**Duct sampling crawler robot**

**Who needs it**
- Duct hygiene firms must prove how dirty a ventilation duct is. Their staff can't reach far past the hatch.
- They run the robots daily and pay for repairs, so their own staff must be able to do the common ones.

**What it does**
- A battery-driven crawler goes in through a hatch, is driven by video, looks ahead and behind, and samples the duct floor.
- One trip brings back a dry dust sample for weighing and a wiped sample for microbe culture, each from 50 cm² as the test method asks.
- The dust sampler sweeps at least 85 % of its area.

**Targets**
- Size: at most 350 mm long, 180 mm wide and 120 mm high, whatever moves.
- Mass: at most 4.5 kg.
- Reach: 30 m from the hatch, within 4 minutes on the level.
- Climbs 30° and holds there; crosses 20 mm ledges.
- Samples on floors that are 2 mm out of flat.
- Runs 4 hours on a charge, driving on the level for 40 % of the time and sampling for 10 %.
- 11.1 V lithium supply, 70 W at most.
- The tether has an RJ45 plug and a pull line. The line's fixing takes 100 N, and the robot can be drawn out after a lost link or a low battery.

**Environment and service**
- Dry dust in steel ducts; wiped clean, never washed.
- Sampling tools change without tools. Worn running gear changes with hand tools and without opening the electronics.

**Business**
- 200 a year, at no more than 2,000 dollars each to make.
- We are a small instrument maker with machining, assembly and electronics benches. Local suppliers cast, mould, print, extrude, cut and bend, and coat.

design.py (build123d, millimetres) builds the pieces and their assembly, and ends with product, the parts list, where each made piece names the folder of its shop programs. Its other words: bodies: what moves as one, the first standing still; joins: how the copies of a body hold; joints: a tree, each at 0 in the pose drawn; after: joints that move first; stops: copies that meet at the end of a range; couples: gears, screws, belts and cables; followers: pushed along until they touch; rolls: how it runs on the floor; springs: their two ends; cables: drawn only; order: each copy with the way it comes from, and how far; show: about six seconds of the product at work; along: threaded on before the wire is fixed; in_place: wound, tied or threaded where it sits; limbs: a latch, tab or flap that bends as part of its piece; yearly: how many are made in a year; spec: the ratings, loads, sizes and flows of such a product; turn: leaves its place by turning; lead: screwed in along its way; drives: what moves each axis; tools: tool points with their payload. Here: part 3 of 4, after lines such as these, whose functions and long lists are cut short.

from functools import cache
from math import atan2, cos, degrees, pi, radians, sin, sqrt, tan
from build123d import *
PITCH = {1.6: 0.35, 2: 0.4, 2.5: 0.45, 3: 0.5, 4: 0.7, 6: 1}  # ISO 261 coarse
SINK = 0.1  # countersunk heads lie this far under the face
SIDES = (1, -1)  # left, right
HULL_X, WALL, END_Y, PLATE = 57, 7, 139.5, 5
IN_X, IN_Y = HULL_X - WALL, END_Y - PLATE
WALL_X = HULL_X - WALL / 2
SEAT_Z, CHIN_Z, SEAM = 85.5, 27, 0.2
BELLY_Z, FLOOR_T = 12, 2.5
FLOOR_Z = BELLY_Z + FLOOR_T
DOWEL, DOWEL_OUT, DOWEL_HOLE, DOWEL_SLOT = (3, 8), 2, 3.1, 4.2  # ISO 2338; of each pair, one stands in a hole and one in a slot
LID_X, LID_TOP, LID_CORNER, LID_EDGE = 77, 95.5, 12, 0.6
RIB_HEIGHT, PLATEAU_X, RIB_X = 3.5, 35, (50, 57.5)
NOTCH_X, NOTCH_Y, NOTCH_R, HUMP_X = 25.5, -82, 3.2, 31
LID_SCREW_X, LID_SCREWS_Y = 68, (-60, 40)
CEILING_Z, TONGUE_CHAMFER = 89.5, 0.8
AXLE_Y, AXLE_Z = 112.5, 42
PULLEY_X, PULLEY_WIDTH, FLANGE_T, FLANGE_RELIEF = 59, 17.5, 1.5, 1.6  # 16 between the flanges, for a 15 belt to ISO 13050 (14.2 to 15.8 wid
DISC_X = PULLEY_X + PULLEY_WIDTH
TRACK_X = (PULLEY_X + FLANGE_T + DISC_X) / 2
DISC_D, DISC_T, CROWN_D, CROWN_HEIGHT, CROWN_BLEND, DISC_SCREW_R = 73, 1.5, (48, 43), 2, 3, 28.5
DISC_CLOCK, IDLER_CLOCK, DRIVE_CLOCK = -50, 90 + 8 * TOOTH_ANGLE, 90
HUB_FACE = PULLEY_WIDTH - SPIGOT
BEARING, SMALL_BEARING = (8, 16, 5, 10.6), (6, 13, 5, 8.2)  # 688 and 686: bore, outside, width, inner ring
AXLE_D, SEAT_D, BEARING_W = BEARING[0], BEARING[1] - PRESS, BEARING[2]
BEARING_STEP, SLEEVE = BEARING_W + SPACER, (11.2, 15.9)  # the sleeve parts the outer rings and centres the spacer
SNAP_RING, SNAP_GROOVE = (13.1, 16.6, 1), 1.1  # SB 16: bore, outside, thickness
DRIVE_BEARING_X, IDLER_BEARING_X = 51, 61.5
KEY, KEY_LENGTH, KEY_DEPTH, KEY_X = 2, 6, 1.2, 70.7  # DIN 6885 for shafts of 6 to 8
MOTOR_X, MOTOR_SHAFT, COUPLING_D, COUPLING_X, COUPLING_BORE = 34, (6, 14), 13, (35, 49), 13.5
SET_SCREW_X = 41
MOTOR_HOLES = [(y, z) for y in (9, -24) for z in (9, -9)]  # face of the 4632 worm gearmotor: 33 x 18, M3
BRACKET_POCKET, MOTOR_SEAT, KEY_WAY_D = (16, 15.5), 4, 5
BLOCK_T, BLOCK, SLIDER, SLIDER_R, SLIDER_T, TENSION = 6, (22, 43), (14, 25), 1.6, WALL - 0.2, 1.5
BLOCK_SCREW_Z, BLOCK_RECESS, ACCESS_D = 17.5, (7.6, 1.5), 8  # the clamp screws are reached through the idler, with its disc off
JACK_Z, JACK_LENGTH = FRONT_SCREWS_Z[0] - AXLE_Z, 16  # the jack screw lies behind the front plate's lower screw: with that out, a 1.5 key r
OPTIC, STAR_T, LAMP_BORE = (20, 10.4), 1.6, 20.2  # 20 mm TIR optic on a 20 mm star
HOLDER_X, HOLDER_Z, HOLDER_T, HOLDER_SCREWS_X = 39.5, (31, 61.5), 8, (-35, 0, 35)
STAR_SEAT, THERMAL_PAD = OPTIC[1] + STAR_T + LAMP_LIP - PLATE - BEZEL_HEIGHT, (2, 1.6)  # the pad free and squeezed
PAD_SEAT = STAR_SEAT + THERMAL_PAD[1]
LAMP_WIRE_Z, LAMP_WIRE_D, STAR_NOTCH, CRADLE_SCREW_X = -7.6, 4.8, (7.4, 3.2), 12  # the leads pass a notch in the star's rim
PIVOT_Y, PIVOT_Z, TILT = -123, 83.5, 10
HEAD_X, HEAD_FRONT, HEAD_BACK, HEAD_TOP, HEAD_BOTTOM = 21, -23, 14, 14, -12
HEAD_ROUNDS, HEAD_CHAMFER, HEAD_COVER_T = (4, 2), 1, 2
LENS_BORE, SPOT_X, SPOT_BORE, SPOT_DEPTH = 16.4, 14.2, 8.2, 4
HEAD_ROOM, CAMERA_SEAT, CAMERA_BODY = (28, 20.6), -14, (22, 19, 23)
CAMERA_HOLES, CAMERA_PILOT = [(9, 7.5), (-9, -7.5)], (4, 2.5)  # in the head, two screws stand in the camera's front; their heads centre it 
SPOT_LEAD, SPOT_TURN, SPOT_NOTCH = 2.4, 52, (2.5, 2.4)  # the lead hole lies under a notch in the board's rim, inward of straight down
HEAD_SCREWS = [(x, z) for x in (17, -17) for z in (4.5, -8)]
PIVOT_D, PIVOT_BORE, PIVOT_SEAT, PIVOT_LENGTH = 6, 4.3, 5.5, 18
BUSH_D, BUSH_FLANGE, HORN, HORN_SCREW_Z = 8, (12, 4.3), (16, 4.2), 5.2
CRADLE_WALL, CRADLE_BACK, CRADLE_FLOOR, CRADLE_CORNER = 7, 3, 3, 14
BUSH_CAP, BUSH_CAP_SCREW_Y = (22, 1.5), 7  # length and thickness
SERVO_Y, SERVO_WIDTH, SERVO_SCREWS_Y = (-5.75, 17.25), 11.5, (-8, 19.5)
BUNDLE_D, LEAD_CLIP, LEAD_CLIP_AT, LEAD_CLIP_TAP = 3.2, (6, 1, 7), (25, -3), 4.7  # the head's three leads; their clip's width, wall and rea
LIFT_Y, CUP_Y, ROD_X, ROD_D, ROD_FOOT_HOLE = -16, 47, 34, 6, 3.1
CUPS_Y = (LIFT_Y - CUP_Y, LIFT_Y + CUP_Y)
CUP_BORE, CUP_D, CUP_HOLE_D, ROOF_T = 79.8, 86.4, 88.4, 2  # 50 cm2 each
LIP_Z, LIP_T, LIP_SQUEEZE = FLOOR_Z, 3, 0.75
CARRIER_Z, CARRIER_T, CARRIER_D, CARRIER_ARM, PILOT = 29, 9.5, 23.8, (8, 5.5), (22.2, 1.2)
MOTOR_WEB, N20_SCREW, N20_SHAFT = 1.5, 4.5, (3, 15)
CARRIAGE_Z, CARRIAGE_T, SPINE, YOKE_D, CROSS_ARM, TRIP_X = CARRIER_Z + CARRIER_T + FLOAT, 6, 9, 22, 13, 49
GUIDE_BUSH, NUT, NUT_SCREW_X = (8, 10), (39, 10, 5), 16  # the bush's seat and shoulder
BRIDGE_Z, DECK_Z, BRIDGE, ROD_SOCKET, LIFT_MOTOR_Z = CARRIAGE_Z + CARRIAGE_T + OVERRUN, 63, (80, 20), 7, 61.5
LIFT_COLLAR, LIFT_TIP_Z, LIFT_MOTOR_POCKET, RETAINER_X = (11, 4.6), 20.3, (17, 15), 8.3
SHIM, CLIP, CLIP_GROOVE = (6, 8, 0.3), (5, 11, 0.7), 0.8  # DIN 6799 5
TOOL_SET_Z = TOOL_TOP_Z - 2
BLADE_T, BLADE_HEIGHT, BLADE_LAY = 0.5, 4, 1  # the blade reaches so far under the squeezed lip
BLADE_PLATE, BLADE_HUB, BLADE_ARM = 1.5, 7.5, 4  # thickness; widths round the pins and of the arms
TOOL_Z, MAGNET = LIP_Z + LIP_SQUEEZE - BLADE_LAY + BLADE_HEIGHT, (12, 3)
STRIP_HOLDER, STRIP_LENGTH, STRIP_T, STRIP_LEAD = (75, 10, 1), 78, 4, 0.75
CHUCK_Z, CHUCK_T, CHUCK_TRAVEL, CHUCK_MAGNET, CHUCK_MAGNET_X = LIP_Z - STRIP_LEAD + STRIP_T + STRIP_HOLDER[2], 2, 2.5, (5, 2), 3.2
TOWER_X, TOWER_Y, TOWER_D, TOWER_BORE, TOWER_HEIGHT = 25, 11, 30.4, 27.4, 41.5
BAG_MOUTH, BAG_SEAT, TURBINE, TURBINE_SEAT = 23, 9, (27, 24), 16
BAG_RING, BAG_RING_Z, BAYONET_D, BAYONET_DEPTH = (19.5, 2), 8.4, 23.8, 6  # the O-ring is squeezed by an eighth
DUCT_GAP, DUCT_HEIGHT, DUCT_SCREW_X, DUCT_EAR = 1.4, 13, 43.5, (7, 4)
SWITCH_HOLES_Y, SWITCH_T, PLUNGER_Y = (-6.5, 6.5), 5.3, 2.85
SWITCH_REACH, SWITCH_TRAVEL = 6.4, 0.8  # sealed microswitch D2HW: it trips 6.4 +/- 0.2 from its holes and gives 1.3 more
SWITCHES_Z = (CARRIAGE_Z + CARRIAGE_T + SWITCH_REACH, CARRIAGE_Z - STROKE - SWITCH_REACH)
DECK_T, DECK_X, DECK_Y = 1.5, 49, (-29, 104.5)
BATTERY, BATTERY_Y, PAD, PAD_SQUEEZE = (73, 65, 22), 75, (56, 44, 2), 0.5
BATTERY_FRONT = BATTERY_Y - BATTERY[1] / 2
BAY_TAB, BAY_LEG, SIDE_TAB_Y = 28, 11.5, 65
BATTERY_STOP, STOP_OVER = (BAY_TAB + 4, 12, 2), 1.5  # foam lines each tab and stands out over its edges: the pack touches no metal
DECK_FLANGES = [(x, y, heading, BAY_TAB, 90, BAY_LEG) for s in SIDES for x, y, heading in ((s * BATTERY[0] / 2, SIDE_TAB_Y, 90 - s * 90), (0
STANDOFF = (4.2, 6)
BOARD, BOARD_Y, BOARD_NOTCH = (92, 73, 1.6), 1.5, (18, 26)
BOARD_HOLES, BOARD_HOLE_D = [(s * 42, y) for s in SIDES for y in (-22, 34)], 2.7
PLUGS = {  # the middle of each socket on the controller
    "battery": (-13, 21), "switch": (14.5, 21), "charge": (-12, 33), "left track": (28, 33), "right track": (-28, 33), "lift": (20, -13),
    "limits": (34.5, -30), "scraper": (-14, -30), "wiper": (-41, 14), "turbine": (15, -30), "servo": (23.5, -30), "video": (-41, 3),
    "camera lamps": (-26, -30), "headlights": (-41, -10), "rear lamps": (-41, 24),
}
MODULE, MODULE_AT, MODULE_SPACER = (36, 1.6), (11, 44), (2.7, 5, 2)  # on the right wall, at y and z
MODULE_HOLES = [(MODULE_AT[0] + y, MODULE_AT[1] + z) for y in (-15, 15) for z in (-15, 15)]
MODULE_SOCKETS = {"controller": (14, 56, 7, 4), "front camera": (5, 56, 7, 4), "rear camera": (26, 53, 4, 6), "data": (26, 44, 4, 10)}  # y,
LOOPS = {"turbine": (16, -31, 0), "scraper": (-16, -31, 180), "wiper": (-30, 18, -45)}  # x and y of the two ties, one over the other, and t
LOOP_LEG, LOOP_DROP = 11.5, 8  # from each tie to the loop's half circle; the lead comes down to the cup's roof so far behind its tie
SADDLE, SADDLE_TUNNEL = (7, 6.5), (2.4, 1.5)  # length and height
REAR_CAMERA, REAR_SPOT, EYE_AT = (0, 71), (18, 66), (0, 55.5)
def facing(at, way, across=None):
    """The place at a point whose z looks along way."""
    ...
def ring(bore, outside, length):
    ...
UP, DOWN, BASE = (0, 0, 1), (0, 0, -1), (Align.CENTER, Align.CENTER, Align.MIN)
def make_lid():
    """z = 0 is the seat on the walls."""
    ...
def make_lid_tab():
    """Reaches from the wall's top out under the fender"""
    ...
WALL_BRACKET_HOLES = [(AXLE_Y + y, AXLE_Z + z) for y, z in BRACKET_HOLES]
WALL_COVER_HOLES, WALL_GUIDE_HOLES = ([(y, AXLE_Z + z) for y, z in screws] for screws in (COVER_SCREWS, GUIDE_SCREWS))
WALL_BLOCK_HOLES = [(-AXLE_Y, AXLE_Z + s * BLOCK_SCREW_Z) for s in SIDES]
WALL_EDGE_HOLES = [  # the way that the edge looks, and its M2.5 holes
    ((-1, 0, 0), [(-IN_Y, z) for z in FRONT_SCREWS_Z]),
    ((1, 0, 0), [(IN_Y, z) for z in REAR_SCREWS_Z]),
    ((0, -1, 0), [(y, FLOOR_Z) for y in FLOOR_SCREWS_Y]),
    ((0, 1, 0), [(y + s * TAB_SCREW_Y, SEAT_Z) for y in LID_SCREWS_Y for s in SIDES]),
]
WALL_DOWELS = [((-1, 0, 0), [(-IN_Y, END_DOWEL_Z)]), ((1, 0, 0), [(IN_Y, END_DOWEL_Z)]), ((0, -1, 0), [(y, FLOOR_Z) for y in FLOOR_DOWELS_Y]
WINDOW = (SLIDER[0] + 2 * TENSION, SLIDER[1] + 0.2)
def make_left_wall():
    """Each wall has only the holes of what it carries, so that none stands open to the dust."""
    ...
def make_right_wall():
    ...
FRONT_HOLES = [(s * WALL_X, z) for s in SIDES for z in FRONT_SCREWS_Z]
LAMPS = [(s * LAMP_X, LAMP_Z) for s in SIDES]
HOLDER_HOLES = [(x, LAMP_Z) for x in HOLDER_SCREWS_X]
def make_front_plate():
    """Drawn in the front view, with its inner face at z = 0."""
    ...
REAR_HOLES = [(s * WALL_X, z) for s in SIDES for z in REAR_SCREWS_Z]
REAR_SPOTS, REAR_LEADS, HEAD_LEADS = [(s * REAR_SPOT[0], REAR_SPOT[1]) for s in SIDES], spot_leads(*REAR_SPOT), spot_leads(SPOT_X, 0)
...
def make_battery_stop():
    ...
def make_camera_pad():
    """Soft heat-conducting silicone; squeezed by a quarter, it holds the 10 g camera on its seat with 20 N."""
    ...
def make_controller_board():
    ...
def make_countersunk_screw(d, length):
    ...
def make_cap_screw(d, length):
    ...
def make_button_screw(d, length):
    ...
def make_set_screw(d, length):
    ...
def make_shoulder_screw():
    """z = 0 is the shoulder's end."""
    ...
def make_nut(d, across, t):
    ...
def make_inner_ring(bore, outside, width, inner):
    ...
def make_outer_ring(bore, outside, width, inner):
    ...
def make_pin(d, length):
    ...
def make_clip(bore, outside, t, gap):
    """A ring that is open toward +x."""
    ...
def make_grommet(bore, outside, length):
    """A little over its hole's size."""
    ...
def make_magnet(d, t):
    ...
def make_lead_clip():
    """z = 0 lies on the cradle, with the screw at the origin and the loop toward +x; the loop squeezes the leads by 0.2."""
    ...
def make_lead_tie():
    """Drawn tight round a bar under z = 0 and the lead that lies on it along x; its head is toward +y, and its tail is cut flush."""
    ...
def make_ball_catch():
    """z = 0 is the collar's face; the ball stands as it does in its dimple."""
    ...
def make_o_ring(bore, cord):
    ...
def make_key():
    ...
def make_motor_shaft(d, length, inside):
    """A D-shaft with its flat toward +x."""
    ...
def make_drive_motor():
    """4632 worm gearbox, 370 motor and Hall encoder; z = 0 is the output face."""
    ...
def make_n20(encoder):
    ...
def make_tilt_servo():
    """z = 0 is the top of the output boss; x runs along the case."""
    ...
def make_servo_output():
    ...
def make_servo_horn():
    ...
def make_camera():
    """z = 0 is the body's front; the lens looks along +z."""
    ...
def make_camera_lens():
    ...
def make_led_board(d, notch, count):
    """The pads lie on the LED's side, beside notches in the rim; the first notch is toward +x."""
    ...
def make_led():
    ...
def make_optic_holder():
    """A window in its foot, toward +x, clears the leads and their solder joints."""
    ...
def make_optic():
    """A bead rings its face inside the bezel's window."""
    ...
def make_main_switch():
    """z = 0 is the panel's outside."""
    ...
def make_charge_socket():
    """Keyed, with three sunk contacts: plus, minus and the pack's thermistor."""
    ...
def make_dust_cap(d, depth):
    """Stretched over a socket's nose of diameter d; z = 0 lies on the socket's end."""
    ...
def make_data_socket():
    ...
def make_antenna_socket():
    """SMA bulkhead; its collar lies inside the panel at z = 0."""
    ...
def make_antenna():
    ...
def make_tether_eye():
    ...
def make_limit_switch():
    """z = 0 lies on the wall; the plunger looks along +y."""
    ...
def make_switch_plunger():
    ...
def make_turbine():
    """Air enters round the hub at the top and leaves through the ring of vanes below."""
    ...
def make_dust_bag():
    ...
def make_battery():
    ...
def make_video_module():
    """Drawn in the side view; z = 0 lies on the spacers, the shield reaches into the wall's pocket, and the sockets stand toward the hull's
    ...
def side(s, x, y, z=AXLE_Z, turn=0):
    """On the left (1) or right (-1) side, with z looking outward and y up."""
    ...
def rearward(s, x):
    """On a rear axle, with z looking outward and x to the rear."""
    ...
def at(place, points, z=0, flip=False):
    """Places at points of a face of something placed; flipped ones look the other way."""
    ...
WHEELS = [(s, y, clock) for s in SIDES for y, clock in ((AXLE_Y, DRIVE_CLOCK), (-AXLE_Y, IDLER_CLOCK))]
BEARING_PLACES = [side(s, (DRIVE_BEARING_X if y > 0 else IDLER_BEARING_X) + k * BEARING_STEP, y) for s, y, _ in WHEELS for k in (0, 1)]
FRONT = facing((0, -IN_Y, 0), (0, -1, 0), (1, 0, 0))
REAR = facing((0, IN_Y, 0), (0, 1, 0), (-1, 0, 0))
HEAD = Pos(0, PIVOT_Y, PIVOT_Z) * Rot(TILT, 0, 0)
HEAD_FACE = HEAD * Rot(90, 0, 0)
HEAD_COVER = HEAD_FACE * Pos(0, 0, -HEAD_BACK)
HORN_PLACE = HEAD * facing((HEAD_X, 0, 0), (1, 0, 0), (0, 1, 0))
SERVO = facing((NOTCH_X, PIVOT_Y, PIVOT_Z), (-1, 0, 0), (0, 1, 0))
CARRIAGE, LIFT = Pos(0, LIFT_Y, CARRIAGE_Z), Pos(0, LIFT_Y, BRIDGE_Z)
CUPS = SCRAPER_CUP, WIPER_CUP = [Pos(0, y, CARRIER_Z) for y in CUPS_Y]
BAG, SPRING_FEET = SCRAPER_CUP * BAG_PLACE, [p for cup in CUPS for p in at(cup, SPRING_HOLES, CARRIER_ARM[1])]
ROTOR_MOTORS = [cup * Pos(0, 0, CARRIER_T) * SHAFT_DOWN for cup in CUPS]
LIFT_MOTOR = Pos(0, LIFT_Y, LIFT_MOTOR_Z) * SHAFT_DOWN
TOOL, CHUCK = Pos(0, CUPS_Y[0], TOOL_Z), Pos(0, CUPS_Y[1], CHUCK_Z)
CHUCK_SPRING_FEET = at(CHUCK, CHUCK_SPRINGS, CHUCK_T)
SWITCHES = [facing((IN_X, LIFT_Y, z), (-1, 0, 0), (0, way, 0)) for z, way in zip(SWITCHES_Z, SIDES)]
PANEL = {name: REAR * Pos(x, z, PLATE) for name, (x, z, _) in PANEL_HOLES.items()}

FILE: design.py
CAMERAS = [HEAD_FACE * Pos(0, 0, -CAMERA_SEAT), REAR * Pos(*REAR_CAMERA)]
SPOTS = [face * Pos(s * x, y, z) * Rot(0, 0, 270 - s * SPOT_TURN) for face, x, y, z in ((HEAD_FACE, SPOT_X, 0, -HEAD_FRONT - SPOT_DEPTH), (REAR, *REAR_SPOT, PLATE - REAR_SPOT_DEPTH)) for s in SIDES]
STARS = [p * Rot(0, 0, 270) for p in at(FRONT, LAMPS, -STAR_SEAT)]
BUSH_CAP_PLACE = Pos(BUSH_CAP_X, PIVOT_Y, PIVOT_Z + BUSH_D / 2)
LEAD_CLIP_PLACE = Pos(0, PIVOT_Y, PIVOT_Z) * facing(LEAD_CLIP_HOLE, (-1, 0, 0), UP)
MODULE_PLACE = side(1, MODULE_SPACER[2] - IN_X, 0, 0)
ON_LED = Pos(0, 0, STAR_T)
DECK_TOP, BOARD_Z = DECK_Z + DECK_T, DECK_Z + STANDOFF[1]
BATTERY_Z, STOP_Z = DECK_TOP + PAD[2] - PAD_SQUEEZE, DECK_TOP + DECK_T + BAY_LEG + STOP_OVER - BATTERY_STOP[1] / 2
TURBINE_Z = TURBINE_SEAT + DUCT_GAP
SADDLE_Z = CARRIER_Z + SADDLE[1]

TIES = [Location((x, y, z), (0, 0, heading % 180)) * Rot(0, flip, 0) for z, flip in ((SADDLE_Z, 0), (DECK_Z, 180)) for x, y, heading in LOOPS.values()]  # on the cups, then under the deck
WASHER = (3.2, 10, 1)
AXLE_ENDS = [*[side(s, PULLEY_X + HUB_FACE if y > 0 else IDLER_BEARING_X + BEARING_STEP + BEARING_W, y) for s, y, _ in WHEELS], *[side(-s, BLOCK_T - IN_X, -AXLE_Y) for s in SIDES]]
BLOCK_SCREWS = [side(s, HULL_X - BLOCK_RECESS[1], y, z) for s in SIDES for y, z in WALL_BLOCK_HOLES]
HERE = Location()

if __name__ == "__main__":
    inner_ring, outer_ring, washer = make_inner_ring(*BEARING), make_outer_ring(*BEARING), ring(*WASHER)
    belt, tread, led, n20_shaft = make_belt(), make_tread(), make_led(), make_motor_shaft(*N20_SHAFT, 8)
    assembly = Compound(children=[
        Pos(0, 0, BELLY_Z) * make_floor(),  # Floor-1
        side(1, IN_X, 0, 0) * make_left_wall(),  # Left wall-1
        side(1, -IN_X, 0, 0) * make_right_wall(),  # Right wall-1
        FRONT * make_front_plate(),  # Front plate-1
        REAR * make_rear_plate(),  # Rear plate-1
        Pos(0, 0, SEAT_Z) * make_lid(),  # Lid-1
        *[Location((s * IN_X, y, SEAT_Z), (0, 0, 90 - 90 * s)) * make_lid_tab() for s in SIDES for y in LID_SCREWS_Y],  # Lid tab
        *[p * make_countersunk_screw(2.5, 10) for p in at(FRONT, FRONT_HOLES, PLATE - SINK) + at(REAR, REAR_HOLES, PLATE - SINK)],  # Plate screw
        *[Pos(s * WALL_X, y, CEILING_Z - SINK) * make_countersunk_screw(2.5, 10) for s in SIDES for y, _ in WALL_EDGE_HOLES[3][1]],  # Tab screw
        *[facing((s * WALL_X, y, z), (0, *way[:2])) * Pos(0, 0, DOWEL_OUT - DOWEL[1]) * make_pin(*DOWEL) for s in SIDES for way, points in WALL_DOWELS for y, z in points],  # Hull dowel
        *[p * make_countersunk_screw(2.5, 8) for p in at(HERE, FLOOR_HOLES, BELLY_Z + SINK, True)],  # Floor screw
        Pos(0, LIFT_Y, FLOOR_Z) * make_belly_seal(),  # Belly seal-1
        *[Pos(s * LID_SCREW_X, y, LID_TOP - RIB_HEIGHT - SINK) * make_countersunk_screw(2.5, 6) for s in SIDES for y in LID_SCREWS_Y],  # Lid screw
        # tracks
        *[side(s, TRACK_X, 0) * belt for s in SIDES],  # Track belt
        *[side(s, TRACK_X, 0) * tread for s in SIDES],  # Tread
        *[side(s, HULL_X, 0) * make_track_guide() for s in SIDES],  # Track guide
        *[side(s, DISC_X, 0) * make_side_cover() for s in SIDES],  # Side cover
        *[side(-s, -HULL_X, y, z) * make_cap_screw(3, 16) for s in SIDES for y, z in WALL_COVER_HOLES],  # Cover screw
        *[side(s, HULL_X + GUIDE_LIP_T, y, z) * make_cap_screw(2.5, 10) for s in SIDES for y, z in WALL_GUIDE_HOLES],  # Guide screw
        *[side(s, PULLEY_X, AXLE_Y, turn=DRIVE_CLOCK) * make_drive_pulley() for s in SIDES],  # Drive pulley
        *[side(s, PULLEY_X, -AXLE_Y, turn=IDLER_CLOCK) * make_idler_pulley() for s in SIDES],  # Idler pulley
        *[side(s, DISC_X, y, turn=clock) * make_wheel_disc() for s, y, clock in WHEELS],  # Wheel disc
        *[p * make_countersunk_screw(2.5, 8) for s, y, clock in WHEELS for p in at(side(s, DISC_X, y, turn=clock), PULLEY_SCREWS, DISC_T - SINK)],  # Disc screw
        *[p * inner_ring for p in BEARING_PLACES],  # Wheel bearing inner
        *[p * outer_ring for p in BEARING_PLACES],  # Wheel bearing outer
        *[BEARING_PLACES[k] * Pos(0, 0, BEARING_W) * make_bearing_spacer() for k in (0, 1, 2, 4, 5, 6)],  # Bearing spacer
        *[p * Pos(0, 0, BEARING_W) * make_bearing_sleeve() for p in BEARING_PLACES[::2]],  # Bearing sleeve
        *[side(s, SNAP_X, AXLE_Y) * make_clip(*SNAP_RING, 4) for s in SIDES],  # Snap ring
        *[p * washer for p in AXLE_ENDS],  # Axle washer
        *[p * Pos(0, 0, WASHER[2]) * make_button_screw(3, 8) for p in AXLE_ENDS],  # Axle screw with thread lock
        *[rearward(s, IN_X) * make_motor_bracket() for s in SIDES],  # Motor bracket
        *[side(s, HULL_X - SINK, y, z) * make_countersunk_screw(3, 12) for s in SIDES for y, z in WALL_BRACKET_HOLES],  # Bracket screw
        *[rearward(s, MOTOR_X) * make_drive_motor() for s in SIDES],  # Drive motor
        *[side(s, MOTOR_X, AXLE_Y, turn=DRIVE_CLOCK) * make_motor_shaft(*MOTOR_SHAFT, 12) for s in SIDES],  # Drive motor shaft
        *[p * make_cap_screw(3, 16) for s in SIDES for p in at(rearward(s, IN_X), MOTOR_HOLES, -MOTOR_SEAT)],  # Motor screw
        *[side(s, DRIVE_BEARING_X, AXLE_Y, turn=DRIVE_CLOCK) * make_drive_axle() for s in SIDES],  # Drive axle
        *[Pos(s * SET_SCREW_X, AXLE_Y, AXLE_Z + COUPLING_D / 2) * make_set_screw(4, 4) for s in SIDES],  # Axle set screw
        *[side(s, KEY_X, AXLE_Y, turn=DRIVE_CLOCK) * Pos(AXLE_D / 2 - KEY_DEPTH, 0) * make_key() for s in SIDES],  # Key
        *[side(s, IN_X, -AXLE_Y) * make_tension_block() for s in SIDES],  # Tension block
        *[p * ring(3.2, 7, 0.5) for p in BLOCK_SCREWS],  # Block washer
        *[p * Pos(0, 0, 0.5) * make_button_screw(3, 12) for p in BLOCK_SCREWS],  # Block screw
        *[facing((s * WALL_X, WINDOW[0] / 2 - AXLE_Y - JACK_LENGTH, AXLE_Z + JACK_Z), (0, -1, 0)) * make_set_screw(3, JACK_LENGTH) for s in SIDES],  # Jack screw
        *[side(s, IDLER_BEARING_X - IDLER_COLLAR / 2, -AXLE_Y) * make_idler_axle() for s in SIDES],  # Idler axle
        # lamps and cameras
        FRONT * make_lamp_holder(),  # Lamp holder-1
        *[p * make_cap_screw(3, 12) for p in at(FRONT, HOLDER_HOLES, -HOLDER_T, True)],  # Holder screw
        *[p * make_thermal_pad() for p in at(FRONT, LAMPS, -PAD_SEAT)],  # Thermal pad
        *[p * make_grommet(4, LAMP_WIRE_D, 5) for p in at(FRONT, LAMP_WIRES, -HOLDER_T)],  # Lamp grommet
        *[p * make_led_board(OPTIC[0], STAR_NOTCH, 6) for p in STARS],  # Headlight star
        *[p * ON_LED * led for p in STARS],  # Headlight LED
        *[p * ON_LED * make_optic_holder() for p in STARS],  # Optic reflector
        *[p * ON_LED * make_optic() for p in STARS],  # Optic lens
        Pos(0, PIVOT_Y, PIVOT_Z) * make_camera_cradle(),  # Camera cradle-1
        *[p * make_countersunk_screw(3, 8) for p in at(HERE, CRADLE_SCREWS, HOLDER_Z[1] + CRADLE_FLOOR - SINK)],  # Cradle screw
        side(-1, NOTCH_X, PIVOT_Y, PIVOT_Z) * make_pivot_bush(),  # Pivot bush-1
        BUSH_CAP_PLACE * make_bush_cap(),  # Bush cap-1
        *[p * make_countersunk_screw(2, 6) for p in at(BUSH_CAP_PLACE, BUSH_CAP_HOLES, BUSH_CAP[1] - SINK)],  # Bush cap screw
        HEAD * facing((PIVOT_SEAT - HEAD_X - PIVOT_LENGTH, 0, 0), (1, 0, 0)) * make_camera_pivot(),  # Camera pivot-1
        HEAD * facing((PIVOT_SEAT - HEAD_X - PIVOT_LENGTH - 0.5, 0, 0), (1, 0, 0)) * make_grommet(BUNDLE_D, PIVOT_BORE, PIVOT_LENGTH + 2),  # Pivot grommet-1
        LEAD_CLIP_PLACE * make_lead_clip(),  # Lead clip-1
        LEAD_CLIP_PLACE * Pos(0, 0, 2 * LEAD_CLIP[1]) * make_button_screw(2.5, 6),  # Clip screw-1
        HEAD * make_camera_housing(),  # Camera housing-1
        HEAD_COVER * make_camera_cover(),  # Camera cover-1
        HEAD_COVER * Pos(0, 0, HEAD_COVER_T) * make_camera_pad(),  # Camera pad-1
        *[p * make_countersunk_screw(2, 6) for p in at(HEAD_COVER, HEAD_SCREWS, SINK, True)],  # Head screw
        *[p * make_camera() for p in CAMERAS],  # Camera
        *[p * make_cap_screw(2, 4) for p in at(CAMERAS[0], CAMERA_HOLES)],  # Camera screw
        *[p * Pos(0, 0, CAMERA_SEAT - HEAD_FRONT - 2) * make_camera_lens() for p in CAMERAS],  # Camera lens
        *[p * make_grommet(2.5, WIRE_D, 5) for p in at(HEAD_FACE, HEAD_LEADS, -CAMERA_SEAT) + at(REAR, REAR_LEADS, PLATE - REAR_SPOT_DEPTH - 0.1, True)],  # Spot grommet
        *[p * make_led_board(SPOT_BORE - 0.2, SPOT_NOTCH, 1) for p in SPOTS],  # Spot board
        *[p * ON_LED * led for p in SPOTS],  # Spot LED
        SERVO * make_tilt_servo(),  # Tilt servo-1
        SERVO * make_servo_output(),  # Tilt servo output-1
        *[p * make_cap_screw(2, 6) for p in at(SERVO, [(y, 0) for y in SERVO_SCREWS_Y], -CRADLE_WALL - 1.5, True)],  # Servo screw
        HORN_PLACE * make_servo_horn(),  # Servo horn-1
        *[p * make_countersunk_screw(2, 8) for p in at(HORN_PLACE, [(0, s * HORN_SCREW_Z) for s in SIDES], HORN[1] - SINK)],  # Horn screw
        # rear plate
        *[p * make_countersunk_screw(2, 8) for p in at(REAR, REAR_CAMERA_HOLES, PLATE - SINK)],  # Rear camera screw
        PANEL["switch"] * make_main_switch(),  # Main switch-1
        PANEL["switch"] * Pos(0, 0, -PLATE - 3) * make_nut(16, 19, 3),  # Switch nut-1
        PANEL["charge"] * make_charge_socket(),  # Charge socket-1
        PANEL["charge"] * Pos(0, 0, -PLATE - 2.5) * make_nut(12, 14, 2.5),  # Charge socket nut-1
        PANEL["charge"] * Pos(0, 0, 6.5) * make_dust_cap(12, 4.5),  # Charge cap-1
        PANEL["data"] * make_data_socket(),  # Data socket-1
        PANEL["data"] * Pos(0, 0, -PLATE - 4) * make_nut(20, 24, 4),  # Data socket nut-1
        PANEL["data"] * Pos(0, 0, 7) * make_dust_cap(23, 4),  # Data cap-1
        PANEL["antenna"] * Pos(0, 0, -PLATE) * make_antenna_socket(),  # Antenna socket-1
        PANEL["antenna"] * make_nut(6.35, 8, 2),  # Antenna nut-1
        PANEL["antenna"] * Pos(0, 0, 2) * make_antenna(),  # Antenna-1
        REAR * Pos(*EYE_AT, PLATE) * make_tether_eye(),  # Tether eye-1
        # lift
        *[p * make_guide_rod() for p in at(HERE, RODS, FLOOR_Z)],  # Guide rod
        *[p * make_button_screw(2.5, 8) for p in at(HERE, RODS, BELLY_Z, True)],  # Rod foot screw
        LIFT * make_lift_bridge(),  # Lift bridge-1
        *[p * make_countersunk_screw(2.5, 12) for p in at(HERE, RODS, DECK_Z - SINK)],  # Rod screw
        LIFT_MOTOR * make_n20(True),  # Lift motor-1
        LIFT_MOTOR * Rot(0, 0, 90) * n20_shaft,  # Lift motor shaft-1
        *[p * make_cap_screw(1.6, 3) for motor in (LIFT_MOTOR, *ROTOR_MOTORS) for p in at(motor, N20_HOLES, MOTOR_WEB)],  # Gearmotor screw
        LIFT * make_inner_ring(*SMALL_BEARING),  # Lift bearing inner-1
        LIFT * make_outer_ring(*SMALL_BEARING),  # Lift bearing outer-1
        *[p * make_button_screw(2.5, 6) for p in at(LIFT, RETAINERS, 0, True)],  # Retaining screw
        LIFT * make_lift_screw(),  # Lift screw-1
        LIFT * Pos(0, 0, SMALL_BEARING[2]) * ring(*SHIM),  # Lift shim-1
        LIFT * Pos(0, 0, CLIP_Z) * make_clip(*CLIP, 4.2),  # Lift clip-1
        *[facing((0, y + N20_SHAFT[0] / 2 - 0.5 + 4, z), (0, 1, 0)) * make_set_screw(2.5, 4) for y, z in ((LIFT_Y, BRIDGE_Z + LIFT_SET_Z), *[(y, TOOL_SET_Z) for y in CUPS_Y])],  # Shaft set screw
        CARRIAGE * make_carriage(),  # Carriage-1
        CARRIAGE * make_lift_nut(),  # Lift nut-1
        *[p * make_cap_screw(3, 8) for p in at(CARRIAGE, NUT_HOLES, CARRIAGE_T - NUT_SCREW_SEAT)],  # Nut screw
        *[p * make_guide_bush() for p in at(HERE, RODS, CARRIAGE_Z)],  # Guide bush
        *[p * make_limit_switch() for p in SWITCHES],  # Limit switch
        *[p * facing((-PLUNGER_Y, SWITCH_REACH + out, SWITCH_T / 2), (0, 1, 0)) * make_switch_plunger() for p, out in zip(SWITCHES, (0, SWITCH_TRAVEL))],  # Switch plunger
        *[p * make_cap_screw(3, 12) for switch in SWITCHES for p in at(switch, [(y, 0) for y in SWITCH_HOLES_Y], SWITCH_T)],  # Switch screw
        # sampler
        *[p * make_cup_carrier() for p in CUPS],  # Cup carrier
        *[p * make_float_spring() for p in SPRING_FEET],  # Float spring
        *[p * make_shoulder_screw() for p in SPRING_FEET],  # Shoulder screw
        *[p * make_n20(False) for p in ROTOR_MOTORS],  # Rotor motor
        *[p * Rot(0, 0, 90) * n20_shaft for p in ROTOR_MOTORS],  # Rotor motor shaft
        *[p * inner_ring for p in CUPS],  # Rotor bearing inner
        *[p * outer_ring for p in CUPS],  # Rotor bearing outer
        TOOL * make_tool_holder(),  # Tool holder-1
        TOOL * make_magnet(*MAGNET),  # Tool magnet-1
        *[p * make_tool_pin() for p in at(TOOL, TOOL_PINS, 0, True)],  # Tool pin
        TOOL * Pos(0, 0, -BLADE_PLATE) * make_blade_holder(),  # Blade holder-1
        *[TOOL * Location((0, 0, -BLADE_HEIGHT), (0, 0, turn)) * make_scraper() for turn in (0, 180)],  # Scraper
        Pos(0, CUPS_Y[1], HUB_Z) * make_wiper_hub(),  # Wiper hub-1
        CHUCK * make_wiper_chuck(),  # Wiper chuck-1
        *[p * make_magnet(*CHUCK_MAGNET) for p in at(CHUCK, CHUCK_MAGNETS)],  # Chuck magnet
        *[p * make_chuck_pin() for p in at(CHUCK, CHUCK_PINS)],  # Chuck pin
        *[p * make_chuck_spring() for p in CHUCK_SPRING_FEET],  # Chuck spring
        CHUCK * Rot(180, 0, 0) * make_strip_holder(),  # Strip holder-1
        CHUCK * Pos(0, 0, -STRIP_HOLDER[2] - STRIP_T) * make_wiping_strip(),  # Wiping strip-1
        SCRAPER_CUP * make_scraper_cup(),  # Scraper cup-1
        WIPER_CUP * make_wiper_cup(),  # Wiper cup-1
        *[p * make_button_screw(3, 8) for cup in CUPS for p in at(cup, CUP_HOLES, -ROOF_T, True)],  # Cup screw
        *[Pos(0, y, LIP_Z) * make_cup_lip() for y in CUPS_Y],  # Cup lip
        SCRAPER_CUP * Pos(*TURBINE_AT, TURBINE_SEAT) * make_turbine_mount(),  # Turbine mount-1
        SCRAPER_CUP * Pos(*TURBINE_AT, TURBINE_Z) * make_turbine(),  # Turbine fan-1
        *[p * make_duct_gasket() for p in at(SCRAPER_CUP, (BAG_AT, TURBINE_AT), TOWER_HEIGHT)],  # Duct gasket
        *[p * Rot(0, 0, 30) * make_nut(*DUCT_NUT) for p in at(SCRAPER_CUP, DUCT_HOLES, DUCT_Z - TOWER_EAR[1])],  # Duct nut
        SCRAPER_CUP * Pos(0, TOWER_Y, DUCT_Z) * make_return_duct(),  # Return duct-1
        *[p * make_button_screw(3, 12) for p in at(SCRAPER_CUP, DUCT_HOLES, DUCT_Z + DUCT_EAR[1])],  # Duct screw
        BAG * make_bag_connector(),  # Bag connector-1
        BAG * CATCH_PLACE * make_ball_catch(),  # Bag catch-1
        BAG * Pos(0, 0, BAG_RING_Z) * make_o_ring(*BAG_RING),  # Bag seal-1
        BAG * Pos(0, 0, PIPE_TOP) * make_bag_flap(),  # Bag flap-1
        BAG * Pos(0, 0, BAG_TOP) * make_dust_bag(),  # Dust bag-1
        # deck
        Pos(0, 0, DECK_Z) * make_deck(),  # Deck-1
        *[p * make_button_screw(3, 6) for p in at(HERE, DECK_HOLES, DECK_TOP)],  # Deck screw
        *[p * ring(2.5, *STANDOFF) for p in at(HERE, BOARD_HOLES, DECK_Z)],  # Standoff
        *[Location((x, y, STOP_Z), (0, 0, heading)) * facing((DECK_T, 0, 0), (-1, 0, 0), (0, 1, 0)) * make_battery_stop() for x, y, heading, *_ in DECK_FLANGES],  # Battery stop
        *[p * make_lead_tie() for p in TIES],  # Lead tie
        Pos(0, 0, BOARD_Z) * make_controller_board(),  # Controller board-1

        *[p * make_cap_screw(2.5, 6) for p in at(HERE, BOARD_HOLES, BOARD_Z + BOARD[2])],  # Board screw
        MODULE_PLACE * make_video_module(),  # Video module-1
        *[p * ring(*MODULE_SPACER) for p in at(MODULE_PLACE, MODULE_HOLES, 0, True)],  # Module spacer
        *[p * make_button_screw(2.5, 8) for p in at(MODULE_PLACE, MODULE_HOLES, MODULE[1])],  # Module screw
        Pos(0, BATTERY_Y, BATTERY_Z) * make_battery(),  # Battery-1
        *[Pos(0, BATTERY_Y, z) * make_battery_pad() for z in (DECK_TOP, CEILING_Z - PAD[2])],  # Battery pad
    ])


# ======== The product
ALUMINIUM, SHEET, STAINLESS, ANODISED = "aluminium 6061-T6", "aluminium 5052-H32", "stainless steel 303", "#2c2e30 anodised aluminium"


def copies(name, *numbers):
    return [f"{name}-{n}" for n in numbers or (1,)]


def span(first, count):
    return range(first, first + count)


def thread(male, d, pitch, start, end):
    return {"male": male, "d": d, "pitch": pitch, "from": list(start), "to": list(end)}


def sockets(d, points, depth):
    return [thread(False, d, PITCH[d], (x, y, 0), (x, y, -depth)) for x, y in points]


def panel_thread(male, d, pitch, start, end):
    return [thread(male, d, pitch, (0, 0, start), (0, 0, end))]


def bought(name, finish, material, grams, threads=()):
    return {"bought": name, "finish": finish, "material": material, "grams": grams, **({"threads": threads} if threads else {})}


MADE = {
    **{name: (ALUMINIUM, ANODISED) for name in (
        "Lid", "Lid tab", "Left wall", "Right wall", "Front plate", "Rear plate", "Side cover", "Drive pulley", "Idler pulley", "Wheel disc",
        "Lamp holder", "Camera cradle", "Camera housing")},
    **{name: (ALUMINIUM, "aluminium") for name in ("Motor bracket", "Tension block", "Lift bridge", "Carriage", "Tool holder", "Wiper hub", "Cup carrier")},
    **{name: (STAINLESS, "stainless steel") for name in ("Drive axle", "Idler axle", "Bearing spacer", "Camera pivot", "Guide rod", "Lift screw", "Bearing sleeve", "Tool pin", "Chuck pin")},
    **{name: ("resin", "#d8d8d0 plastic") for name in ("Scraper cup", "Wiper cup", "Return duct", "Bag connector")},
    **{name: ("acetal (POM)", "black plastic") for name in ("Track guide", "Pivot bush")},
    **{name: ("foam", "black rubber") for name in ("Battery pad", "Battery stop", "Duct gasket", "Turbine mount", "Cup lip")},
    **{name: ("stainless steel 430", "stainless steel") for name in ("Strip holder", "Blade holder")},
    **{name: ("rubber NBR", "black rubber") for name in ("Scraper", "Bag flap")},
    **{name: (SHEET, ANODISED) for name in ("Floor", "Camera cover", "Bush cap", "Deck")},
    **{name: ("silicone", "#c8ccd0 rubber") for name in ("Thermal pad", "Camera pad")}, "Guide bush": ("phosphor bronze", "bronze"), "Belly seal": ("felt", "#55585a felt"),
    **{name: ("stainless steel 304", "stainless steel") for name in ("Float spring", "Chuck spring", "Wiper chuck")}, "Lift nut": ("brass C360", "brass"),
    "Wiping strip": ("felt", "white felt"), "Controller board": ("FR4", "green plastic"),
}
PLANNED = {
    "Lift screw": {"threads": panel_thread(True, 6, PITCH[6], -LIFT_LENGTH, -LIFT_COLLAR[1] - LIFT_RELIEF[1])},
    "Lift nut": {"threads": panel_thread(False, 6, PITCH[6], 0, -NUT[2])},
}
AXLE_SCREW = "Axle screw with thread lock"
# Medium thread lock also goes on the set screws, the disc, cover, guide, camera, motor, gearmotor, horn, nut, retaining, rod foot and shoulder screws, and the tether eye.
SCREWS = {
    "Plate screw": "ISO10642 M2.5x10", "Tab screw": "ISO10642 M2.5x10", "Floor screw": "ISO10642 M2.5x8", "Lid screw": "ISO10642 M2.5x6",
    "Disc screw": "ISO10642 M2.5x8", "Rod screw": "ISO10642 M2.5x12", "Bracket screw": "ISO10642 M3x12", "Cradle screw": "ISO10642 M3x8",
    "Head screw": "ISO10642 M2x6", "Bush cap screw": "ISO10642 M2x6", "Horn screw": "ISO10642 M2x8", "Rear camera screw": "ISO10642 M2x8",
    "Cover screw": "ISO4762 M3x16", "Guide screw": "ISO4762 M2.5x10", "Camera screw": "ISO4762 M2x4", "Motor screw": "ISO4762 M3x16", "Nut screw": "ISO4762 M3x8",
    "Holder screw": "ISO4762 M3x12", "Board screw": "ISO4762 M2.5x6", "Servo screw": "ISO4762 M2x6", "Switch screw": "ISO4762 M3x12",
    "Gearmotor screw": "ISO4762 M1.6x3", AXLE_SCREW: "ISO7380 M3x8", "Cup screw": "ISO7380 M3x8", "Duct screw": "ISO7380 M3x12",
    "Block screw": "ISO7380 M3x12", "Rod foot screw": "ISO7380 M2.5x8", "Module screw": "ISO7380 M2.5x8", "Retaining screw": "ISO7380 M2.5x6",
    "Deck screw": "ISO7380 M3x6", "Axle set screw": "ISO4026 M4x4", "Shaft set screw": "ISO4026 M2.5x4", "Jack screw": "ISO4026 M3x16", "Clip screw": "ISO7380 M2.5x6",
}
STANDARD = {
    "Wheel bearing inner": "BEARING 688", "Wheel bearing outer": "BEARING 688", "Rotor bearing inner": "BEARING 688", "Rotor bearing outer": "BEARING 688",
    "Lift bearing inner": "BEARING 686", "Lift bearing outer": "BEARING 686", "Block washer": "ISO7089 M3", "Hull dowel": "ISO2338 3x8",
    "Tool magnet": "MAGNET 12x3", "Chuck magnet": "MAGNET 5x2", "Bag seal": "ORING 19.5x2", "Standoff": "STANDOFF M2.5x6", "Lift clip": "DIN6799 5", "Duct nut": "ISO4032 M3",
}
TRACK = "timing belt HTD 670-5M-15, 5 mm pitch, with vulcanised and cross-grooved 6 mm backing of red rubber, 40 Shore A"
DRIVE_MOTOR = "worm gear motor 4632-370, 12 V 8 W, 200:1, 52 rpm, self-locking, with Hall encoder and suppression capacitors"
LIFT_GEARMOTOR = "N20 gear motor 12 V 2 W, 100:1, 260 rpm, 15 mm shaft, with Hall encoder and suppression capacitor"
ROTOR_GEARMOTOR = "N20 gear motor 12 V 2 W, 298:1, 90 rpm, 15 mm shaft, with suppression capacitor"
TILT_SERVO = "metal-geared micro servo 270 deg, 5 V, 0.22 N m, with potentiometer"
MICROSWITCH = "sealed microswitch D2HW with return spring and moulded leads, 12 V 2 A"
CAMERA_MODULE = "camera module 3 MP, 150 deg, 5 V 0.8 W"
HEADLIGHT, SPOT, TIR = "white LED 5 W on 20 mm star", "white LED 5 W on notched 8 mm aluminium board", "TIR optic 20 mm, 30 deg, with reflector holder"
UNITS = {
    "Track belt": bought(TRACK, "black rubber", "rubber CR", 36),
    "Tread": bought(TRACK, "#d8261f rubber", "rubber NR", 56),
    "Drive motor": bought(DRIVE_MOTOR, "zinc steel", "steel", 165, sockets(3, MOTOR_HOLES, 6)),
    "Drive motor shaft": bought(DRIVE_MOTOR, "steel", "steel", 5),
    "Lift motor": bought(LIFT_GEARMOTOR, "zinc steel", "steel", 11, sockets(1.6, N20_HOLES, 2.4)),
    "Lift motor shaft": bought(LIFT_GEARMOTOR, "steel", "steel", 1),
    "Rotor motor": bought(ROTOR_GEARMOTOR, "zinc steel", "steel", 10, sockets(1.6, N20_HOLES, 2.4)),
    "Rotor motor shaft": bought(ROTOR_GEARMOTOR, "steel", "steel", 1),
    "Tilt servo": bought(TILT_SERVO, "black plastic", "ABS", 11),
    "Tilt servo output": bought(TILT_SERVO, "brass", "brass", 1.5),
    "Servo horn": bought("round servo horn 16 mm, 4.8 mm spline", ANODISED, "aluminium", 1.5),
    "Camera": bought(CAMERA_MODULE, "#26282a plastic", "ABS", 10, sockets(2, CAMERA_HOLES, 4.5)),
    "Camera lens": bought(CAMERA_MODULE, "#12181c plastic", "glass", 0.3),
    "Headlight star": bought(HEADLIGHT, "white paint", "aluminium", 1.4),
    "Headlight LED": bought(HEADLIGHT, "#ece8b0 plastic", "silicone", 0.1),
    "Spot board": bought(SPOT, "black paint", "aluminium", 0.3),
    "Spot LED": bought(SPOT, "#ece8b0 plastic", "silicone", 0.1),
    "Optic reflector": bought(TIR, "chrome", "PC", 1.2),
    "Optic lens": bought(TIR, "clear", "acrylic", 1.9),
    "Main switch": bought("latching push switch 16 mm, 12 V 10 A", "stainless steel", "stainless steel", 14, panel_thread(True, 16, 1, 0, -13)),
    "Switch nut": bought("panel nut M16x1", "zinc steel", "brass", 3, panel_thread(False, 16, 1, 0, 3)),
    "Charge socket": bought("keyed panel socket M12, 3 female contacts, 5 A", "zinc steel", "brass", 6, panel_thread(True, 12, 1, 0, -9)),
    "Charge socket nut": bought("panel nut M12x1", "zinc steel", "brass", 1.2, panel_thread(False, 12, 1, 0, 2.5)),
    "Charge cap": bought("rubber dust cap 12 mm", "black rubber", "rubber", 0.5),
    "Data cap": bought("rubber dust cap 23 mm", "black rubber", "rubber", 1.2),
    "Data socket": bought("RJ45 panel socket M20", "black plastic", "PA6", 12, panel_thread(True, 20, 1.5, 0, -13)),
    "Data socket nut": bought("panel nut M20x1.5", "black plastic", "PA6", 1, panel_thread(False, 20, 1.5, 0, 4)),
    "Antenna socket": bought("SMA bulkhead socket with pigtail", "brass", "brass", 3, panel_thread(True, 6.35, 0.706, 1, 11.5)),
    "Antenna nut": bought("SMA panel nut 1/4-36", "brass", "brass", 0.4, panel_thread(False, 6.35, 0.706, 0, 2)),
    "Antenna": bought("stub antenna 2.4 GHz, SMA", "black plastic", "TPE", 3, panel_thread(False, 6.35, 0.706, 0, 4.7)),
    "Tether eye": bought("eye bolt M4", "stainless steel", "stainless steel", 3, panel_thread(True, 4, 0.7, 0, -5)),
    "Limit switch": bought(MICROSWITCH, "black plastic", "PBT", 0.7),
    "Switch plunger": bought(MICROSWITCH, "white plastic", "PBT", 0.01),
    "Shoulder screw": bought("shoulder screw 4 x 16, M3", "stainless steel", "stainless steel", 2.5, panel_thread(True, 3, 0.5, 0, -4)),
    "Snap ring": {**bought("snap ring SB 16 for bores", "blackened steel", "spring steel", 0.6), "flexible": True},
    "Lift shim": bought("shim washer 6 x 8 x 0.3", "stainless steel", "stainless steel", 0.05),
    "Module spacer": bought("nylon spacer 2.7 x 5 x 2", "white plastic", "PA6", 0.03),
    "Lamp grommet": bought("rubber grommet sleeve 4 x 5 x 5", "black rubber", "rubber", 0.05),
    "Spot grommet": bought("rubber grommet sleeve 2.5 x 3.5 x 5", "black rubber", "rubber", 0.02),
    "Pivot grommet": bought("rubber grommet sleeve 3.2 x 4.5 x 20", "black rubber", "rubber", 0.18),
    "Lead clip": bought("nylon P-clip 3 mm", "black plastic", "PA6", 0.2),
    "Lead tie": bought("nylon cable tie 1.8 x 71", "black plastic", "PA6", 0.05),
    "Bag catch": bought("smooth ball plunger 4 x 5 with collar, 3 to 6 N", "stainless steel", "stainless steel", 0.3),
    "Key": bought("parallel key DIN 6885 A 2 x 2 x 6", "steel", "steel C45", 0.2),
    "Axle washer": bought("washer 3.2 x 10 x 1", "stainless steel", "stainless steel", 0.6),
    "Turbine fan": bought("turbine fan 27 mm, brushless with driver, 12 V 12 W", "black plastic", "PBT", 24),
    "Dust bag": bought("dust bag, non-woven filter fabric with elastic neck", "white felt", "fabric", 0.6),
    "Battery": bought("lithium battery 11.1 V 4 Ah, three 21700 cells, with protection and thermistor", "#2a5db0 plastic", "PVC", 230),
    "Video module": bought("Wi-Fi and Ethernet video module for two cameras, 5 V 2.5 W", "green plastic", "FR4", 16),
}


def put(names, way=None, travel=30):
    return {"put": names, **({"from": list(way), "travel": travel} if way else {})}


def bearing(kind, n):
    return copies(f"{kind} bearing inner", n) + copies(f"{kind} bearing outer", n)


def wheel(k):
    """What turns with each of the four wheels, besides its pulley."""
    return copies("Wheel disc", k) + copies("Disc screw", *span(3 * k - 2, 3))


def side_steps(name, n, s):
    out, inward, b, k = (s, 0, 0), (-s, 0, 0), 4 * n - 3, 2 * n - 1
    switches = [*(put(copies("Limit switch", m) + copies("Switch plunger", m), inward) for m in (1, 2)), put(copies("Switch screw", 1, 2, 3, 4), inward)]
    module = [put(copies("Module spacer", 1, 2, 3, 4), inward), put(["Video module-1"], inward), put(copies("Module screw", 1, 2, 3, 4), inward)]
    return {"group": f"{name} side", "steps": [
        put(copies(f"{name.title()} wall")),
        put(copies("Hull dowel", b), AHEAD), put(copies("Hull dowel", b + 1), BEHIND), put(copies("Hull dowel", b + 2, b + 3), DOWN),
        {"group": f"{name} drive", "steps": [
            put(copies("Motor bracket", n)), put(bearing("Wheel", b), out), put(copies("Bearing sleeve", k), out), put(copies("Bearing spacer", 3 * n - 2), out),
            put(bearing("Wheel", b + 1), out), put(copies("Snap ring", n), out),
            put(copies("Drive axle", n), inward, 50), put(copies("Drive motor", n) + copies("Drive motor shaft", n), inward),
            put(copies("Motor screw", *span(b, 4)), out, 40), put(copies("Axle set screw", n), UP)]},
        put([f"@{name} drive"], inward, 40), put(copies("Bracket screw", *span(b, 4)), out),
        put(copies("Bearing spacer", 3 * n - 1), out), put(copies("Key", n), UP, 10), put(copies("Drive pulley", n), out),
        put(copies("Axle washer", k), out), put(copies(AXLE_SCREW, k), out),
        {"group": f"{name} tensioner", "steps": [put(copies("Tension block", n)), put(copies("Jack screw", n), AHEAD)]},
        put([f"@{name} tensioner"], inward), put(copies("Block washer", k, k + 1), out), put(copies("Block screw", k, k + 1), out),
        put(copies("Idler axle", n), out), put(copies("Axle washer", 4 + n), inward), put(copies(AXLE_SCREW, 4 + n), inward),
        {"group": f"{name} idler", "steps": [
            put(copies("Idler pulley", n)), put(bearing("Wheel", b + 2), out), put(copies("Bearing sleeve", k + 1), out), put(copies("Bearing spacer", 3 * n), out), put(bearing("Wheel", b + 3), out)]},
        put([f"@{name} idler"], out), put(copies("Axle washer", k + 1), out), put(copies(AXLE_SCREW, k + 1), out),
        put(copies("Lid tab", k, k + 1), UP), put(copies("Tab screw", *span(b, 4)), UP),
        *(switches if s > 0 else module),
    ]}


def track_steps(name, n, s):
    """On the finished hull, as in service: the jack screw tensions the belt to 60 N, the block screws lock it, and the plate screw shuts the key's way."""
    out, b, k = (s, 0, 0), 4 * n - 3, 2 * n - 1
    return [
        {"group": f"{name} track", "steps": [
            put(copies("Track guide", n)), put(copies("Track belt", n) + copies("Tread", n), out), put(copies("Side cover", n), out), put(copies("Cover screw", *span(b, 4)), (-s, 0, 0))]},
        put([f"@{name} track"], out), put(copies("Guide screw", *span(b, 4)), out), put(copies("Plate screw", k), AHEAD),
        put(copies("Wheel disc", k, k + 1), out), put(copies("Disc screw", *span(6 * n - 5, 6)), out)]


def carrier_steps(n):
    holder = [put(["Tool holder-1"]), put(["Tool magnet-1"], DOWN), put(copies("Tool pin", 1, 2), DOWN)]
    hub = [put(["Wiper chuck-1"]), put(copies("Chuck magnet", 1, 2), DOWN), put(copies("Chuck spring", 1, 2), UP), put(["Wiper hub-1"], UP), put(copies("Chuck pin", 1, 2), UP)]
    return [
        {"group": f"carrier {n}", "steps": [
            put(copies("Cup carrier", n)), put(copies("Rotor motor", n) + copies("Rotor motor shaft", n), UP), put(copies("Gearmotor screw", 2 * n + 1, 2 * n + 2), DOWN), put(bearing("Rotor", n), DOWN),
            {"group": f"tool holder {n}", "steps": holder if n == 1 else hub},
            put([f"@tool holder {n}"], DOWN), put(copies("Shaft set screw", n + 1), BEHIND, 15)]},
        put(copies("Float spring", *span(3 * n - 2, 3)), DOWN), put([f"@carrier {n}"], DOWN, 50), put(copies("Shoulder screw", *span(3 * n - 2, 3)), UP)]


def side_joints(name, s):
    return [{"name": f"{name} {what}", "type": "hinge", "on": "hull", "moves": f"{name} {what} wheel", "at": [s * TRACK_X, y, AXLE_Z], "axis": [1, 0, 0]} for what, y in (("drive", AXLE_Y), ("idler", -AXLE_Y))]


def spot(n):
    return copies("Spot board", n) + copies("Spot LED", n)


def camera(n):
    return copies("Camera", n) + copies("Camera lens", n)


def rotor(n):
    return copies("Rotor motor shaft", n) + copies("Rotor bearing inner", n) + copies("Shaft set screw", n + 1)


def floating(n):
    """What floats with each cup."""
    return [*copies("Cup carrier", n), *copies("Rotor motor", n), *copies("Gearmotor screw", 2 * n + 1, 2 * n + 2), *copies("Rotor bearing outer", n), *copies("Cup lip", n),
            *[copy for name in ("Shoulder screw", "Float spring", "Cup screw") for copy in copies(name, *span(3 * n - 2, 3))]]


def point(place, *local):
    return tuple((place * Pos(local)).position)


TRACKS, SAMPLERS = (("left", 1, 1), ("right", 2, -1)), (("scraper", 1, CUPS_Y[0]), ("wiper", 2, CUPS_Y[1]))
AHEAD, BEHIND, LOOK = (0, -1, 0), (0, 1, 0), (0, -cos(radians(TILT)), -sin(radians(TILT)))
AWAY = tuple(-v for v in LOOK)


def passing(body, place, way):
    return [body, [round(v, 2) for v in place], [round(v, 3) for v in way.normalized()]]


def cable(d, colour, *corners, moving=("hull", 0)):
    """Straight runs between corners, with bends of three diameters' radius; moving: the body of the first so many corners."""
    points = [Vector(c) for c in corners]
    legs = [b - a for a, b in zip(points, points[1:])]
    stops = [(0, points[0], legs[0])]
    for k, (into, out) in enumerate(zip(legs, legs[1:]), 1):
        reach = 3.1 * d * tan(radians(into.get_angle(out)) / 2)
        room = [leg.length * (0.95 if end else 0.49) for leg, end in ((into, k == 1), (out, k == len(legs) - 1))]
        reach = min(max(reach, d), *room)
        stops += [(k, points[k] - into.normalized() * reach, into), (k, points[k] + out.normalized() * reach, out)]
    stops.append((len(legs), points[-1], legs[-1]))
    return {"d": d, "finish": f"{colour} rubber", "through": [passing(moving[0] if k < moving[1] else "hull", p, way) for k, p, way in stops]}


# The head's three leads are potted in the pivot's sleeve, so that no twist reaches the camera or the lamps. Beside the cradle they lie in a
# loose service coil and end in a clip: 370 mm share the tilt, which twists them by 270 deg/m each way from the middle
COIL_BEND, COIL_X, COIL_START, COIL_END, COIL_TURNS, COIL_STEPS = 7.5, (-48.4, -CRADLE_X - LEAD_CLIP[1] - BUNDLE_D / 2), -20, -25, 5, 28
COIL_R, VIDEO_LAY, LAMP_LAY = COIL_BEND * sqrt(2), (-0.35, 0), (1.17, 0.36)  # where the leads lie in the bundle: inward and across


def toward(angle):
    """The way square to the tilt axis, at an angle up from straight behind."""
    return Vector(0, cos(radians(angle)), sin(radians(angle)))


def in_sleeve(x, inward, across):
    return Vector(x, PIVOT_Y, PIVOT_Z) + toward(COIL_START - 90) * inward + toward(COIL_START) * across


def head_lead(d, colour, inward, across, inside, straight, onward):
    """A lead from its corners inside the head through sleeve, service coil and clip, so far straight on, and to its corners in the hull."""
    first, outer = COIL_START - 45, Vector(COIL_X[0] + across, PIVOT_Y, PIVOT_Z)
    sweep, rise = first - (COIL_END + 90 - 360 * COIL_TURNS), Vector(COIL_X[1] - COIL_X[0], 0, 0)
    curl = [(outer + toward(first) * COIL_R + toward(a) * (COIL_BEND - inward), toward(a - 90)) for a in (COIL_START + 90, COIL_START + 20)]
    coil = [(outer + rise * (k / COIL_STEPS) + toward(first) * COIL_BEND + toward(a) * (COIL_R - inward), toward(a - 90) + rise / (radians(sweep) * COIL_R))
            for k in range(COIL_STEPS + 1) for a in [first - sweep * k / COIL_STEPS]]
    end, clip = coil.pop()[0], Vector(COIL_X[1] + across, PIVOT_Y + LEAD_CLIP_AT[0], PIVOT_Z + LEAD_CLIP_AT[1] - inward)
    knee = end + toward(COIL_END) * ((clip.Z - end.Z) / sin(radians(COIL_END)))
    head = cable(d, colour, *inside, in_sleeve(COIL_X[0] + COIL_BEND, inward, across), moving=("camera head", len(inside) + 1))
    hull = cable(d, colour, end, knee, clip + Vector(0, straight, 0), *onward)
    return {**head, "through": head["through"] + [passing("hull", *stop) for stop in curl + coil] + hull["through"]}


def behind_ties(name, distance, z):
    """A point in a service loop's plane."""
    x, y, heading = LOOPS[name]
    return Vector(x, y, z) - Vector(distance, 0).rotate(Axis.Z, heading)


# Each lead that rides on the lift is tied to a saddle on its cup and, straight above, under the deck, so that neither solder tabs nor plug feel the stroke.
# Between the ties, 64 mm of fine-stranded silicone twin lead lie free in a U on its side, which opens from 26 to 45 mm as the cup goes down
def lift_lead(name, d, body, on_cup, turn, onward):
    """A lead from its corners on the cup down to the saddle, round the service loop, to a corner so far behind the deck's tie, and to its corners in the hull."""
    low, high = behind_ties(name, 0, SADDLE_Z + d / 2), behind_ties(name, 0, DECK_Z - d / 2)
    way, up, r = Vector(1, 0).rotate(Axis.Z, LOOPS[name][2]), Vector(UP), (high.Z - low.Z) / 2
    bow = [(low + way * (LOOP_LEG + r * cos(a)) + up * (r + r * sin(a)), up * cos(a) - way * sin(a)) for a in map(radians, (-45, 0, 45, 90))]
    cup = cable(d, "blue", *on_cup, behind_ties(name, LOOP_DROP, on_cup[-1][2]), behind_ties(name, LOOP_DROP, low.Z), low, moving=(body, len(on_cup) + 3))
    hull = cable(d, "blue", high, behind_ties(name, turn, high.Z), *onward)
    return {**cup, "through": cup["through"] + [passing("hull", *stop) for stop in bow] + hull["through"]}


def plugged(name, z, dx=0):
    """The last two corners of a lead that comes down into its socket from height z."""
    x, y = PLUGS[name]
    return (x + dx, y, z), (x + dx, y, BOARD_Z + BOARD[2] + 1)


def in_head(*corners):
    return [point(HEAD, *c) for c in corners]


def at_lamp(board, r, across, depth):
    """The first two corners of a lead: from its pad on the LED's side, back through the board's notch."""
    return point(board, r, across, STAR_T + 0.3), point(board, r, across, -depth)


def socket_end(name):
    """The open end of a socket on the video module: the two upper ones look up, the others to the rear."""
    y, z, width, height = MODULE_SOCKETS[name]
    return (MODULE_X, y, z + height / 2) if width > height else (MODULE_X, y + width / 2, z)


# Electrics
# Battery rail: pack 11.1 V (12.6 full), held to 5 A, through the 10 A fuse, the main switch (the stop: it cuts every drive) and a reverse guard.
#   A shunt shows the microcontroller the whole draw; above 5 A it throttles the tracks, as an unheld peak of 6.3 A would take 79 W from a full pack.
#   The keyed charge socket joins between fuse and switch, through a 3 A fuse. Only the kit's 12.6 V 2 A lithium charger fits it;
#   the third contact gives that charger the pack's thermistor, by which it stops outside 0 to 45 C.
#   Run time: video module, the camera in use and its dimmed lamps 6 W; tracks 5.5 W for 40 % of the time; sampler 16 W for 10 %: 10 W from 44 Wh.
# 5 V rail: AP63205, 2 A, for servo, video module and cameras. 3.3 V rail: AP2112K, 0.1 A, for microcontroller, encoders and limit switches.
# Left and right track motor, 1.1 A rated: a DRV8871 each, limited to 2 A; Hall encoder inputs; one six-core lead each. The worms hold the robot.
# Lift motor, 0.2 A: DRV8871 limited to 0.64 A; Hall encoder inputs; six-core lead. Upper and lower limit switch: pulled-up inputs, a twin lead each.
# Scraper and wiper motor, 0.2 A, and turbine, 1 A: a low-side switch, a flyback diode and a self-resetting fuse each (0.25 and 1.5 A); twin leads, each with a service loop between two ties.
# Tilt servo, 0.7 A stalled: 5 V and a pulse output; three-core lead.
# Headlights, camera lamps, rear lamps: an AL8860 of 0.7 A and a 1 A fuse for each pair in series; one core out, one between the lamps and one back.
#   That runs each 5 W lamp at 2 W; the microcontroller dims the camera's pair to half after a minute, to keep the head cool.
# Video module: 5 V and the serial link, four-core lead; it has its own leads to both cameras, the data socket and the antenna.
#   They are plugged in before the deck goes on. Leads pass grommets and the pivot with bare crimped contacts, and get their housings afterwards.
# Plugs, all JST: battery VH 3, main switch VH 2, charge socket XH 3, tracks XH 6, lift PH 6, video module PH 4, servo PH 3, rotors and turbine PH 2,
#   lamps ZH 2, limit switches ZH 4. Sockets that take the same plug have the same pin-out and the same kind of output.
# When the link has been lost for 0.5 s, or the pack falls to 9.9 V, the microcontroller stops tracks and rotors and raises the cups, so that the tether can draw the robot out.
GAP_X, MODULE_X, STAR_LEAD, SPOT_WIRE = IN_X - 2, -43, 8.7, 3.05
RISER = 12  # the front loops' leads rise through the notches of deck and controller so far behind their ties
CABLES = [
    *[cable(d, colour, (x, BATTERY_FRONT, 81), (x, 37, 81), (x, 32, 92), *plugged("battery", 92, dx)) for d, colour, dx in ((1.7, "red", 4), (1.7, "black", 0), (1.2, "white", -4)) for x in [PLUGS["battery"][0] + dx]],
    cable(1.7, "red", (37, 117.5, 76), (37, 113, 76), (40.6, 106, 78), (40.6, 23, 78), (27, 21, 92), *plugged("switch", 92, 2)),
    cable(1.7, "red", (37, 117.5, 72), (37, 113, 72), (40.6, 106, 75.8), (40.6, 19, 75.8), (24, 16, 92), *plugged("switch", 92, -2)),
    cable(2.4, "black", (0, 126.5, 35), (0, 105, 35), (3, 76, 58.5), (43.3, 51, 58.5), (43.3, 51, 84), (40, 38.5, 84), *plugged("charge", 84)),
    *[cable(3, "grey", (s * 23, 43.5, AXLE_Z), (s * 23, 33.5, AXLE_Z), (s * 47, 33.5, AXLE_Z), (s * 47, 44, 59), (s * 47, 44, 87.5), *plugged(f"{name} track", 87.5)) for name, _, s in TRACKS],
    cable(2.4, "grey", (6, LIFT_Y, 86.5), *plugged("lift", 86.5)),
    *[cable(1.4, "yellow", (IN_X - SWITCH_T / 2, LIFT_Y - 9.25, z), (GAP_X, y, z), (GAP_X, y, top), *plugged("limits", top, dx)) for z, y, top, dx in zip(SWITCHES_Z, (-33, -36), (83, 86), (2, -2))],
    cable(1.6, "orange", (46, PIVOT_Y + SERVO_Y[1], PIVOT_Z), (46, -70, PIVOT_Z), (44, -42, 87.5), *plugged("servo", 87.5)),
    *[lift_lead(name, d, "scraper cup", on_cup, RISER, [behind_ties(name, RISER, 84), *plugged(name, 84)]) for name, d, on_cup in (
        ("turbine", 1.6, [(TOWER_X, -38.5, 57), (TOWER_X, LOOPS["turbine"][1], 57)]), ("scraper", 1.4, [(0, CUPS_Y[0] + 5, 61), (0, -53, 61), (-4, -42, 56)]))],
    lift_lead("wiper", 1.4, "wiper cup", [(-6, CUPS_Y[1], 60), (-13, CUPS_Y[1], 60), (-24, 27, 55)], 4.2, [(-42.5, 21, 62.3), (-GAP_X, 21, 68), (-GAP_X, 21, 84), *plugged("wiper", 84)]),
    cable(1.1, "red", *at_lamp(STARS[1], STAR_LEAD, -0.6, 17), (-36.4, -100, 50.6), (-41.9, -75, 81), *plugged("headlights", 84, 0.6)),
    cable(1.1, "white", *at_lamp(STARS[1], STAR_LEAD, 0.6, 11), *at_lamp(STARS[0], STAR_LEAD, -0.6, 11)[::-1]),
    cable(1.1, "black", *at_lamp(STARS[0], STAR_LEAD, 0.6, 14), (-24, -114, 40), (-37.6, -100, 49.4), (-43.1, -75, 81), *plugged("headlights", 84, -0.6)),
